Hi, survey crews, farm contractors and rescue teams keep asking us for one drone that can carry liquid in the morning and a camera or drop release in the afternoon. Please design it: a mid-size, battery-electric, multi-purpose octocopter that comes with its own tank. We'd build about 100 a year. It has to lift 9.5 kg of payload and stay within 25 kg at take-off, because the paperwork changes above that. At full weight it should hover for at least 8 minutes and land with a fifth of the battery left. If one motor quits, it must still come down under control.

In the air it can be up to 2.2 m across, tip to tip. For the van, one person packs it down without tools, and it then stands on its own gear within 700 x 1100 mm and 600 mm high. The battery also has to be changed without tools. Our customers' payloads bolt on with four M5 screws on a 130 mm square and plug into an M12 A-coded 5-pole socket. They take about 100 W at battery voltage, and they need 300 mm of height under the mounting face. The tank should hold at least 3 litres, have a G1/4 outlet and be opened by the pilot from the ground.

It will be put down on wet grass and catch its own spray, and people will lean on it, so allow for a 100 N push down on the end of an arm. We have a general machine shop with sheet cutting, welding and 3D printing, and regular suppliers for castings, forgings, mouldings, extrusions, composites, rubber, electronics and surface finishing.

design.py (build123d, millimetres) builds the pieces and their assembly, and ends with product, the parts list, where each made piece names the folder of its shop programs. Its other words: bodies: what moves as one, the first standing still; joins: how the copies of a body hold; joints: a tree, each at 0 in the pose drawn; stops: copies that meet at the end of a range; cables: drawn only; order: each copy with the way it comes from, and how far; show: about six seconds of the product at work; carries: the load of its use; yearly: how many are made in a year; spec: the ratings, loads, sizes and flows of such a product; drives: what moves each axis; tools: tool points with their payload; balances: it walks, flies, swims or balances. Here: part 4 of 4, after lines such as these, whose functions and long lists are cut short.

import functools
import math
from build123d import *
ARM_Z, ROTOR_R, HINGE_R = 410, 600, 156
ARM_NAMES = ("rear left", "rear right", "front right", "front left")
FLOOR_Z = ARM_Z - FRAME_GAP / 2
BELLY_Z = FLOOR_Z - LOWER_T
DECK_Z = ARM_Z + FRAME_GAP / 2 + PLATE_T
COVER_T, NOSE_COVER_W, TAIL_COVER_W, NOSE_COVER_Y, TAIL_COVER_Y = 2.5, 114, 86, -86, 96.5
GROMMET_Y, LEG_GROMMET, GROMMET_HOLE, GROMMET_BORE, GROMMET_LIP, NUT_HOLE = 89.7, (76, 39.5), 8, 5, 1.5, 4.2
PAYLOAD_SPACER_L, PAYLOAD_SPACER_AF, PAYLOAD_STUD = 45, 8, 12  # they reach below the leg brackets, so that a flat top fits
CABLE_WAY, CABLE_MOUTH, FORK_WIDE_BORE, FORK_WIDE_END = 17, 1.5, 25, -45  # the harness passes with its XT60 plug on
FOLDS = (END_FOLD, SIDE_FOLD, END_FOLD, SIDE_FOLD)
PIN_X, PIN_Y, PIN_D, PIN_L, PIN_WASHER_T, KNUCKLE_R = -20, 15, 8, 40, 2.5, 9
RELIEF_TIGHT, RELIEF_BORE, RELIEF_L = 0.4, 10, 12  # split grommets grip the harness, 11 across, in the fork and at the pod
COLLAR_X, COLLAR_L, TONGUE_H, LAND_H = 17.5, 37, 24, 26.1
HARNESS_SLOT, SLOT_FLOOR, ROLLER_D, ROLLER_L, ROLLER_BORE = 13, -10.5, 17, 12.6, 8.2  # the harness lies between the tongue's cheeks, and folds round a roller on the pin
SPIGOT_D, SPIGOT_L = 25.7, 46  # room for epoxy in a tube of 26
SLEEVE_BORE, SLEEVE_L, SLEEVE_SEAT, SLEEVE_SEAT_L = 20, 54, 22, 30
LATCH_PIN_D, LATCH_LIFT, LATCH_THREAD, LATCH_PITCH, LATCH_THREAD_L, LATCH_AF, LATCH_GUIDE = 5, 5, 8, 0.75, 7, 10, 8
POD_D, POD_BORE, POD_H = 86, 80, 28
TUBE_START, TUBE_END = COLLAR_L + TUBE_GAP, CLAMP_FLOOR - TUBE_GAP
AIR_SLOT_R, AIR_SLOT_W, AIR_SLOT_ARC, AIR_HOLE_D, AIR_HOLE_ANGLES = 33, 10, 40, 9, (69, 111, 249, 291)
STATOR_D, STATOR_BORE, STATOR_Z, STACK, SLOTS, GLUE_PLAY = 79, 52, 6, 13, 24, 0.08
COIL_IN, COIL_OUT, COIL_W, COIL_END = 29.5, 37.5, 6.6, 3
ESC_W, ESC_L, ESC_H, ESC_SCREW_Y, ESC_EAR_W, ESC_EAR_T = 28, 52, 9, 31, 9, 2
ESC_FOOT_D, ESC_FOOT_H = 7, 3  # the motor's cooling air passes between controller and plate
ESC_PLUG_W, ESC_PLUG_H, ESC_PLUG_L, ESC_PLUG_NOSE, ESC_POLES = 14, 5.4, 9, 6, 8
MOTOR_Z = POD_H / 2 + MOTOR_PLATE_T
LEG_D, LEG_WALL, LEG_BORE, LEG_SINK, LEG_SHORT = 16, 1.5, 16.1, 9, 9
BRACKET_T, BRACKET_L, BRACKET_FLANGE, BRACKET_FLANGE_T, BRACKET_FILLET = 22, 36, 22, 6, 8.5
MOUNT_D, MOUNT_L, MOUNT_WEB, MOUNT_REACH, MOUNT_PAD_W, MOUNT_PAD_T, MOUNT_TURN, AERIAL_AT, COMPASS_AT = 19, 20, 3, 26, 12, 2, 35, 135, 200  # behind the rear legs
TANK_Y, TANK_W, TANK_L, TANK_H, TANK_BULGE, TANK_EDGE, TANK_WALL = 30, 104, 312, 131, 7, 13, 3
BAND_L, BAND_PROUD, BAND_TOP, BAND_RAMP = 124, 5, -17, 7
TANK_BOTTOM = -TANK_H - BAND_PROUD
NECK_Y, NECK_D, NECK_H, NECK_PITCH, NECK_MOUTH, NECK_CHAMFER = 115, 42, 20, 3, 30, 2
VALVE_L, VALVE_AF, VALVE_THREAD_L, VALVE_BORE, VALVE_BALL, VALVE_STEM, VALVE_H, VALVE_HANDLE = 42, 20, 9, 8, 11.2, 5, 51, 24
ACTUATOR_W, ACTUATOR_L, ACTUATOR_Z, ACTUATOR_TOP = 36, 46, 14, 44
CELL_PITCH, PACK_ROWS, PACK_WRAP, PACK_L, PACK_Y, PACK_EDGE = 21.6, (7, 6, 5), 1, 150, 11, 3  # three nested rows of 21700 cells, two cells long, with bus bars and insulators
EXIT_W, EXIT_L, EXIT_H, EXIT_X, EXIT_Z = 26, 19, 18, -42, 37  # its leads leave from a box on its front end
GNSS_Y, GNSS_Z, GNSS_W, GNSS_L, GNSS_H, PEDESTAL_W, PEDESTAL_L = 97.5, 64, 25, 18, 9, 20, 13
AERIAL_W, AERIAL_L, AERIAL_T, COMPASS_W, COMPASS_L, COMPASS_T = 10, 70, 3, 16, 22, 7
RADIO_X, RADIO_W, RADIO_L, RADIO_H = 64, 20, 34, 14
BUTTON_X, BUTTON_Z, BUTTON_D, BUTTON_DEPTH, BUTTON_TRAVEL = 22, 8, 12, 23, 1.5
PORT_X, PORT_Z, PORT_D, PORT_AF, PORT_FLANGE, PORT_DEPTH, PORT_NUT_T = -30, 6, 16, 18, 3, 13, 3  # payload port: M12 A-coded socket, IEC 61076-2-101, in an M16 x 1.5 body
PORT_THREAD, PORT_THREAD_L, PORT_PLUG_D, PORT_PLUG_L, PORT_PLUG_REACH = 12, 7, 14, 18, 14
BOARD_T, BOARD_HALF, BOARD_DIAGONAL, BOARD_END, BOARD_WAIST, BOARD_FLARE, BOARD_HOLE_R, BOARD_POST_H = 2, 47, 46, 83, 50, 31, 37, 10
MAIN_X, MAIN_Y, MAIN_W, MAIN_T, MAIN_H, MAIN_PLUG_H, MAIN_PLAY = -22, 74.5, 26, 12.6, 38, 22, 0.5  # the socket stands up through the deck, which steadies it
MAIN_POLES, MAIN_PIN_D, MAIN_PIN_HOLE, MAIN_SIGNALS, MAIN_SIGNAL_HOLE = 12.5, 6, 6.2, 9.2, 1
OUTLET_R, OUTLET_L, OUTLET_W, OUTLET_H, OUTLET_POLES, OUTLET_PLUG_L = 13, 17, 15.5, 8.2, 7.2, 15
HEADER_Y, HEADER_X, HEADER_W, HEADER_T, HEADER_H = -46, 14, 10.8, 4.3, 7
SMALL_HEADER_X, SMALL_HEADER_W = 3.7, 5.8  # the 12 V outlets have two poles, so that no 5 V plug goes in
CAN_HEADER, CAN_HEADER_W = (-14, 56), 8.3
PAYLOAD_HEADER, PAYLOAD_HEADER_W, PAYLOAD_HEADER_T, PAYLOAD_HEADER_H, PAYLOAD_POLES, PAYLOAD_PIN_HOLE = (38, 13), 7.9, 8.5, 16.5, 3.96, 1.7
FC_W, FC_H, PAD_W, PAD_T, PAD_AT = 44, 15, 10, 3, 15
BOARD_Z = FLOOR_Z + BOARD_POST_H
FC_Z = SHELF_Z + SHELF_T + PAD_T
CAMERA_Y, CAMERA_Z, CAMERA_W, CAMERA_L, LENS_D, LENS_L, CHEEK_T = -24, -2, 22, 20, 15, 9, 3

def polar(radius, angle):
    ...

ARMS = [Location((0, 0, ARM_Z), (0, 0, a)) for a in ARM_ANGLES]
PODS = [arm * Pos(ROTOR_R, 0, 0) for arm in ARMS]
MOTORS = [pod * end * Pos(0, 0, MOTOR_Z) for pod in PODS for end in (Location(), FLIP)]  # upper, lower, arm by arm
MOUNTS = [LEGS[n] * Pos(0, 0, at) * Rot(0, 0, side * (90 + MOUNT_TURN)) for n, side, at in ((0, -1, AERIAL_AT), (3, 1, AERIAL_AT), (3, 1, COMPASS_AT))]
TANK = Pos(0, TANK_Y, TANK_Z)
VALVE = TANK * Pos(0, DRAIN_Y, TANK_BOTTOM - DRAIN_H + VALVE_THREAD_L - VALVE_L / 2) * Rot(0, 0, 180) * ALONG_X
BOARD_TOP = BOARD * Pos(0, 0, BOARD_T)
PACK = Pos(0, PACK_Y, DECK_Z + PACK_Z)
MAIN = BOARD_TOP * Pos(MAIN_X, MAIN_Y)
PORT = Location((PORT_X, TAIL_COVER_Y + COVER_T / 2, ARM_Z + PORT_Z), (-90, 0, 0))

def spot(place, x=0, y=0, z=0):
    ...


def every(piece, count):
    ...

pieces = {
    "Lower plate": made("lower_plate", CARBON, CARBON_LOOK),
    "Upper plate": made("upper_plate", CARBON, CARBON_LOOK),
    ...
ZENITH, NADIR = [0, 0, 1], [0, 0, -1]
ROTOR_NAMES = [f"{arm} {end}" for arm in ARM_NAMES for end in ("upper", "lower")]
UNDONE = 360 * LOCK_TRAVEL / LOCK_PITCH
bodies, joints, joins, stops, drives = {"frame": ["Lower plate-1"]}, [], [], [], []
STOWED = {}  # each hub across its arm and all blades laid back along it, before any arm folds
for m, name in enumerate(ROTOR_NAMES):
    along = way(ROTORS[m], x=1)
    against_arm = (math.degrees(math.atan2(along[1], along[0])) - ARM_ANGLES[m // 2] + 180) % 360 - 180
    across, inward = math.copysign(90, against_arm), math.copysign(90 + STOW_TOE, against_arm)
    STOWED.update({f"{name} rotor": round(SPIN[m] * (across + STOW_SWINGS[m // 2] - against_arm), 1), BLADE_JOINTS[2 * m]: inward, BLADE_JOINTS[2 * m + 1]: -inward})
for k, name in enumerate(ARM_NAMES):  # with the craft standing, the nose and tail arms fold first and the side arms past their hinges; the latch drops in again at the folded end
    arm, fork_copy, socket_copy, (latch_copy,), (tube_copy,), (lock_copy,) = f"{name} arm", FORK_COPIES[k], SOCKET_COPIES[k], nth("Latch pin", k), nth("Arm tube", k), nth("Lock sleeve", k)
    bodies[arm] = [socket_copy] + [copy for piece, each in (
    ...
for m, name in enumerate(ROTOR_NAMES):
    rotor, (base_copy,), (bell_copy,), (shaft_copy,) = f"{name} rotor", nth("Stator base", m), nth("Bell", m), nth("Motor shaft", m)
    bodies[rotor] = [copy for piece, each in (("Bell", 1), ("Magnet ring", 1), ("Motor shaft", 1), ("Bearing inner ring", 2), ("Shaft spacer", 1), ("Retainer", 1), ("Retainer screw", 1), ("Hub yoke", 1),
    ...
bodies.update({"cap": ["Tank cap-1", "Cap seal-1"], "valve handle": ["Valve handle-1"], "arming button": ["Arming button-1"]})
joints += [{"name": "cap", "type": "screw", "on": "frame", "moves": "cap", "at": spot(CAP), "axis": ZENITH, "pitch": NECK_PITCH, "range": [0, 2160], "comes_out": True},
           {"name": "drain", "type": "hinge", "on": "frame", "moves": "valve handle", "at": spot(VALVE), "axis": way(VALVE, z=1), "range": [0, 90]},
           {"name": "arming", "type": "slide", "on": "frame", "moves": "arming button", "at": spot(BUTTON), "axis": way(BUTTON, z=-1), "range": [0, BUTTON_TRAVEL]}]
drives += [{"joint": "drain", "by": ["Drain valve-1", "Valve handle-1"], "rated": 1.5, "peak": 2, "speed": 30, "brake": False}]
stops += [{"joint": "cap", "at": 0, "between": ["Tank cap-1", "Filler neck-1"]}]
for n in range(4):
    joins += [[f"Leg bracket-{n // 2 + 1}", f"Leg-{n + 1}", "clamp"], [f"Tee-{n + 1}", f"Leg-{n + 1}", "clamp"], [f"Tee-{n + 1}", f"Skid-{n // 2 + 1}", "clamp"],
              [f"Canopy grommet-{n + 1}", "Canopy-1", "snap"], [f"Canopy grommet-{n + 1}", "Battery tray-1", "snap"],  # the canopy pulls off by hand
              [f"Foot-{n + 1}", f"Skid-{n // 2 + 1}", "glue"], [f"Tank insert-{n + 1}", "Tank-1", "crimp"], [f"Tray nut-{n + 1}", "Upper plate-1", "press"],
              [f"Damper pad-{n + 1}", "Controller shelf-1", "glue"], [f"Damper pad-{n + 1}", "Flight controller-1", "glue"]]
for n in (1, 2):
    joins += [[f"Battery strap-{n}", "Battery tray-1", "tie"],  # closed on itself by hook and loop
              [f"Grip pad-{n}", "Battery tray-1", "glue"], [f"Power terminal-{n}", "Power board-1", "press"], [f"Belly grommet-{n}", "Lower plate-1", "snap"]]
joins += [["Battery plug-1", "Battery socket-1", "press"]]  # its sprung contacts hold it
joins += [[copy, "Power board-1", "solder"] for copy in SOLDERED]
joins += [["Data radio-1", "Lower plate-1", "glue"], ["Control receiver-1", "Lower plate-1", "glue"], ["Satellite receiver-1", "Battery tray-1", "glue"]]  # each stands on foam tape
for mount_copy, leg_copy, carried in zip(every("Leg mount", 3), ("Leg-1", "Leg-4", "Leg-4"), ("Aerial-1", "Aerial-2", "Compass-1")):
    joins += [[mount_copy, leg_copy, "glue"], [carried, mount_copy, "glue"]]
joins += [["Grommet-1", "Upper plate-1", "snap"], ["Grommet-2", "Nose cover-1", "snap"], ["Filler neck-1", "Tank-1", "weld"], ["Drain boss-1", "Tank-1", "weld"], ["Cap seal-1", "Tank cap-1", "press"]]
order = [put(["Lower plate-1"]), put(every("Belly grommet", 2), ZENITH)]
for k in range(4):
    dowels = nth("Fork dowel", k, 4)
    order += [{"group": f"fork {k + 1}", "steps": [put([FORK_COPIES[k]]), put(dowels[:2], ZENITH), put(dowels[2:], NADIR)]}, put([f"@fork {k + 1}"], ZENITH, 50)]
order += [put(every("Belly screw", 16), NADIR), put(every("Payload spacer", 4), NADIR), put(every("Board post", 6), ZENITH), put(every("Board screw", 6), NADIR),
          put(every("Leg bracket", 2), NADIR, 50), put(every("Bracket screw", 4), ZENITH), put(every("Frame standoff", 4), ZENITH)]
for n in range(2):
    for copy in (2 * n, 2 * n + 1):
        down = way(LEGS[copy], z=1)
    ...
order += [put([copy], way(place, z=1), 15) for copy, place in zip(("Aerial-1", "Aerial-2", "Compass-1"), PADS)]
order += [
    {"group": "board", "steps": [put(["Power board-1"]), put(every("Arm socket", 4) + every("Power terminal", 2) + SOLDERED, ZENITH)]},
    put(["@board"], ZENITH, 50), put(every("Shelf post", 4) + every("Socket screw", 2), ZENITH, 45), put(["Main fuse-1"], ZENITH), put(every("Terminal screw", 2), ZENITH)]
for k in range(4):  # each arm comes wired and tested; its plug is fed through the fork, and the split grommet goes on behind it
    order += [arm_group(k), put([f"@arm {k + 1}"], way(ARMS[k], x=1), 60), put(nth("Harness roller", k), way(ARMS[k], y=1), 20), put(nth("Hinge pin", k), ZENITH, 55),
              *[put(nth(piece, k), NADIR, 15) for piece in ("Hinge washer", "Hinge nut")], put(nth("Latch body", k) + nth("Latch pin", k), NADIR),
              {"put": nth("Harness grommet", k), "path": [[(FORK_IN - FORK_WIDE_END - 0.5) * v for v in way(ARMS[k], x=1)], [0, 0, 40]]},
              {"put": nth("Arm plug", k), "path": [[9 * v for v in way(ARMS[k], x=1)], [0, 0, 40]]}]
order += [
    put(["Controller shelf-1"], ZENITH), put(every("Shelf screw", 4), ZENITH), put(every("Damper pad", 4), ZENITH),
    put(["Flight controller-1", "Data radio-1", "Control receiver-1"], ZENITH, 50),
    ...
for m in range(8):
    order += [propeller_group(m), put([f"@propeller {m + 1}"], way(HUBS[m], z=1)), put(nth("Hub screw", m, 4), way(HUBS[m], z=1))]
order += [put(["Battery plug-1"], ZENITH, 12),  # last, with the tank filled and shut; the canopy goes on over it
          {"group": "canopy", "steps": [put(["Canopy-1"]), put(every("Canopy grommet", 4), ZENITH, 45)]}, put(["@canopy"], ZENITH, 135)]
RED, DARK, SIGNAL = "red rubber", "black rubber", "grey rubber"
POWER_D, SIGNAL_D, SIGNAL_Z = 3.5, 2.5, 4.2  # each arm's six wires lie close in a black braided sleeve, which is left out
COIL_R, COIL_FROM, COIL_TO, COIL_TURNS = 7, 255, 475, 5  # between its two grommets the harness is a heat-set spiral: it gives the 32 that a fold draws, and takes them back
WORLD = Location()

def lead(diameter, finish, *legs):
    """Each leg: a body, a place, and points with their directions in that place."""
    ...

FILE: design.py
def harness(y, z):
    """One wire's way from the fork to the pod, at its place in the bundle; in the fold it wraps round the roller."""
    run = (1, 0, 0)
    fork = [((HINGE_R + x, y, z), run) for x in (FORK_WIDE_END - RELIEF_L - 2, FORK_WIDE_END + 2, PIN_X - 2)]
    tube_part = [((HINGE_R + x, y, z), run) for x in (SLOT_FLOOR, COLLAR_L + SPIGOT_L + 2)]
    steps, advance = 4 * COIL_TURNS, (COIL_TO - COIL_FROM) / (2 * math.pi * COIL_TURNS)
    for n in range(steps + 1):
        radius = COIL_R if 0 < n < steps else COIL_R / 2
        across, up = polar(radius, 90 * n)
        tube_part += [((COIL_FROM + n * (COIL_TO - COIL_FROM) / steps, y + across, z + up), (advance, *polar(radius, 90 * n + 90)))]
    return fork, tube_part + [((ROTOR_R + TUBE_END + x, y, z), run) for x in (-SLEEVE_L, RELIEF_L - SLEEVE_SEAT_L + 2)]


cables = []
ESC_Z, PLUG_END, PLUG_Z = POD_H / 2 - ESC_FOOT_H - ESC_H / 2, OUTLET_R + OUTLET_L + OUTLET_PLUG_L, BOARD_Z + BOARD_T + OUTLET_H / 2 - ARM_Z
for k, name in enumerate(ARM_NAMES):
    arm, run, plug_back = f"{name} arm", (1, 0, 0), ROTOR_R - ESC_W / 2 - ESC_PLUG_L
    for end in (1, -1):
        for pole in (1, -1):
            fork_part, tube_part = harness(pole * POWER_D / 2, end * POWER_D / 2)
            start = [((x, pole * OUTLET_POLES / 2, PLUG_Z + end * POWER_D / 2), run) for x in (PLUG_END, 64)]
            cables += [lead(POWER_D, DARK, ("frame", ARMS[k], start + fork_part), (arm, ARMS[k], tube_part + [((plug_back, end * pole * ESC_POLES / 2, end * ESC_Z), run)]))]
        fork_part, tube_part = harness(0, end * SIGNAL_Z)
        face = Rot(0, 0, 45 * end)
        start = [(tuple((face * Pos(FC_W / 2 - 0.5, -14 * end, FC_Z + FC_H / 2 - ARM_Z)).position), tuple((face * Pos(1, 0, 0)).position)), ((42, 8 * end, 11), (4, -end, -1)), ((66, 3 * end, 7), run)]
        finish_at = [((ROTOR_R - POD_D / 2, 0, end * 5.5), (15, 0, end)), ((plug_back, 0, end * ESC_Z), run)]
        cables += [lead(SIGNAL_D, DARK, ("frame", ARMS[k], start + fork_part), (arm, ARMS[k], tube_part + finish_at))]
    for motor in MOTORS[2 * k:2 * k + 2]:
        for y, colour in ((-5, RED), (0, "yellow rubber"), (5, DARK)):
            cables += [lead(4, colour, (arm, motor, [((ESC_W / 2, y, ESC_Z - MOTOR_Z), run), ((AIR_SLOT_R - 10, y, ESC_Z - MOTOR_Z), run), ((AIR_SLOT_R + 2, y, STATOR_Z - COIL_END), (0, 0, 1))]))]

FC_MID, FC_FACE, HEADER_Z, CAMERA_BACK = FC_Z + FC_H / 2, FC_W / 2 - 0.5, BOARD_Z + BOARD_T + HEADER_H, NOSE_COVER_Y + CAMERA_Y + CAMERA_L / 2
AFT, FORE = (0, 1, 0), (0, -1, 0)
PLUG_TOP, LEAD_R = MAIN * Pos(0, 0, MAIN_H + MAIN_PLUG_H), 18
EXIT = PACK * Pos(EXIT_X + EXIT_W / 2, -PACK_L / 2, 0)
for pole, colour in ((1, RED), (-1, DARK)):  # the pack's leads run across its front end, long enough to pull the plug
    beside = -pole * (MAIN_T / 4 + 0.2)
    cables += [lead(6, colour, ("frame", PLUG_TOP, [((pole * MAIN_POLES / 2, 0, 0), ZENITH)]
                                + [((x, beside, LEAD_R), (1, 0, 0)) for x in (pole * MAIN_POLES / 2 + LEAD_R, PLUG_TOP.position.X - EXIT.position.X)]))]

VALVE_SIDE, PORT_BACK = -TANK_W / 2 - BAND_PROUD - 3, TAIL_COVER_Y + COVER_T / 2 - PORT_DEPTH
cables += [
    lead(2.5, SIGNAL, ("frame", PLUG_TOP, [((0, MAIN_SIGNALS / 2, 0), ZENITH)] + [((x, MAIN_SIGNALS / 2, 11), (1, 0, 0)) for x in (11, PLUG_TOP.position.X - EXIT.position.X)])),
    lead(2.5, SIGNAL, ("frame", BOARD_TOP, [((*CAN_HEADER, HEADER_H), ZENITH)]), ("frame", WORLD, [((11, -39, FC_MID), AFT), ((11, -FC_FACE, FC_MID), AFT)])),
    lead(3, RED, ("frame", BOARD_TOP, [((*PAYLOAD_HEADER, PAYLOAD_HEADER_H), ZENITH)]),
         ("frame", WORLD, [((-38, 0, 429), AFT), ((-30, 35, 429), AFT), ((-26, 64, 423), (0, 1, -0.4)), ((PORT_X - 2, PORT_BACK, ARM_Z + PORT_Z), AFT)])),
    lead(2.5, SIGNAL, ("frame", WORLD, [((-15, FC_FACE, FC_MID), AFT), ((PORT_X + 2, PORT_BACK, ARM_Z + PORT_Z), AFT)])),
    lead(4, DARK, ("frame", PORT, [((-PORT_PLUG_REACH, 0, PORT_FLANGE + PORT_PLUG_L), (-1, 0, 0))]),  # the valve's lead runs down the tank's side, with the tank
         ("frame", TANK, [((VALVE_SIDE, 89, z), NADIR) for z in (22 + PAYLOAD_SPACER_L, TANK_BOTTOM)]), ("frame", VALVE, [((0, -ACTUATOR_L / 2, ACTUATOR_TOP - 8), AFT)]))]
for s in (1, -1):
    cables += [lead(1.5, SIGNAL, ("frame", WORLD, [((BUTTON_X + s * 2.5, TAIL_COVER_Y + COVER_T / 2 - BUTTON_DEPTH, ARM_Z + BUTTON_Z), FORE), ((7 + s * 1.5, FC_FACE, FC_MID), FORE)]))]
    cables += [lead(3, SIGNAL, ("frame", WORLD, [((s * RADIO_X, 0, FLOOR_Z + RADIO_H), ZENITH), ((s * (RADIO_X - 20), 0, FC_MID), (-s, 0, 0)), ((s * FC_FACE, 0, FC_MID), (-s, 0, 0))]))]
    cables += [lead(3, DARK, ("frame", WORLD, [((s * HEADER_X, -HEADER_Y, HEADER_Z), ZENITH), ((s * 12, -HEADER_Y - 13, FC_MID - 3), FORE), ((s * 11, FC_FACE, FC_MID - 2), FORE)]))]
for s, mount in zip((1, -1), MOUNTS):  # the aerials' and the compass's leads are tied along the legs
    x, y, down = s * (LEG_GROMMET[0] - 1.2), LEG_GROMMET[1], (0, 0, 1)
    cables += [lead(2, DARK, ("frame", WORLD, [((s * (RADIO_X + 6), RADIO_L / 2, FLOOR_Z + 10), AFT), ((x, y, FLOOR_Z + GROMMET_LIP), NADIR), ((x, y, BELLY_Z - GROMMET_LIP), NADIR)]),
                    ("frame", mount, [((LEG_D / 2 + 1.5, 0, z), down) for z in (BRACKET_L - AERIAL_AT, -AERIAL_L)] + [((MOUNT_REACH + AERIAL_T / 2, 0, -AERIAL_L / 2), down)]))]
x, y = -LEG_GROMMET[0] - 1.1, LEG_GROMMET[1]
cables += [
    lead(2.5, SIGNAL, ("frame", WORLD, [((-FC_FACE, 7, FC_MID), (-1, 0, 0)), ((-52, 13, FC_MID - 2), (-1, 0.5, -0.2)), ((x, y, FLOOR_Z + 8), NADIR), ((x, y, BELLY_Z - GROMMET_LIP), NADIR)]),
         ("frame", MOUNTS[2], [((*polar(MOUNT_D / 2 + 1.5, -35), z), (0, 0, 1)) for z in (BRACKET_L - COMPASS_AT, AERIAL_AT - COMPASS_AT, -2 * MOUNT_L)] + [((MOUNT_REACH + COMPASS_T / 2, 0, -COMPASS_L / 2), (0, 0, 1))])),
    lead(3, SIGNAL, ("frame", WORLD, [((0, FC_FACE, FC_MID), AFT), ((0, GROMMET_Y - 10, FC_MID - 2), AFT), ((0, GROMMET_Y + 0.7, DECK_Z - 3), ZENITH), ((0, GROMMET_Y + 1, DECK_Z + 6), ZENITH),
                                      ((0, GNSS_Y - GROMMET_HOLE / 2, DECK_Z + GNSS_Z), ZENITH)])),
    lead(2.5, DARK, ("frame", WORLD, [((SMALL_HEADER_X, -HEADER_Y, HEADER_Z), (1, 0, 3)), ((24, 36, 428), (1, -0.7, 0)), ((46, 15, 427), (1, -0.6, -0.2)), ((RADIO_X, 7, FLOOR_Z + RADIO_H), NADIR)])),
    lead(2, RED, ("frame", WORLD, [((-SMALL_HEADER_X, -HEADER_Y, HEADER_Z), (-1, 0, 3)), ((-22, 37, 429), (-1, -1, 0)), ((-28, 15, 430), FORE), ((-28, -20, 430), FORE), ((-6, -52, 424), (0.5, -1, -0.4)),
                                   ((-1.3, NOSE_COVER_Y + 4, ARM_Z + CAMERA_Z), FORE), ((-1.3, CAMERA_BACK, ARM_Z + CAMERA_Z), FORE)])),
    lead(2.5, SIGNAL, ("frame", WORLD, [((1.1, CAMERA_BACK, ARM_Z + CAMERA_Z), AFT), ((1.1, NOSE_COVER_Y + 4, ARM_Z + CAMERA_Z), AFT), ((5, -60, 423), (0.5, 1, 0.7)),
                                        ((28, -38, 430), (1, 1, 0)), ((50, -18, 429), (1, 0.6, -0.2)), ((RADIO_X + 4, -12, FLOOR_Z + RADIO_H), NADIR)]))]

PULLED, DROPPED = ({f"{name} latch": lift for name in ARM_NAMES} for lift in (LATCH_LIFT, 0))
SLACKENED, TIGHTENED = ({f"{name} sleeve": turn for name in ARM_NAMES} for turn in (UNDONE, 0))
product = {
    "name": "Medium multi-purpose coaxial octocopter",
    "yearly": 100,
    "pieces": pieces, "bodies": bodies, "joins": joins, "joints": joints, "stops": stops, "drives": drives, "cables": cables, "order": order,
    "balances": True,
    "tools": [{"on": "Lower plate-1", "at": spot(TANK, z=-TANK_H / 2), "payload_kg": 9.5}],  # the payload face's rating; the tank, one of the loads that it takes, holds 3.8 litres
    "carries": [{"on": every("Tank rail", 2), "newtons": 93}, {"on": ["Tank-1"], "newtons": 38}],
    "show": [
        {"move": STOWED | SLACKENED, "seconds": 0.7},
        {"move": PULLED, "seconds": 0.15},
        {"move": {f"{name} fold": fold for name, fold in zip(ARM_NAMES, FOLDS)}, "seconds": 1},
        {"move": DROPPED, "seconds": 0.25},
        {"move": PULLED, "seconds": 0.25},
        {"move": {f"{name} fold": 0 for name in ARM_NAMES}, "seconds": 1},
        {"move": DROPPED, "seconds": 0.15},
        {"move": {joint: 0 for joint in STOWED} | TIGHTENED, "seconds": 0.7},
        {"move": {"arming": BUTTON_TRAVEL}, "seconds": 0.25},
        {"move": {"arming": 0}, "seconds": 0.25},
        {"move": {f"{name} rotor": 360 for name in ROTOR_NAMES}, "seconds": 1},
        {"move": {f"{name} rotor": 2160 for name in ROTOR_NAMES} | {"drain": 60}, "seconds": 2, "steady": True}],
    "spec": {"grams": 16100,
             "volts": 44.4, "watts": 2900,
             "loads": [{"on": "Pod body-1", "newtons": 140, "way": ZENITH, "at": spot(PODS[0])},  # full thrust of a pod
                       {"on": "Pod body-2", "newtons": 100, "way": NADIR, "at": spot(PODS[1])}],  # a hand leans on a pod
             "flows": [{"of": "water", "bar": 0.02, "in": spot(TANK, 0, NECK_Y, NECK_H - 6), "out": spot(VALVE, VALVE_L / 2 - 3), "open": {"drain": 90}, "shut": {"drain": 0}, "bore": 7}]},
}
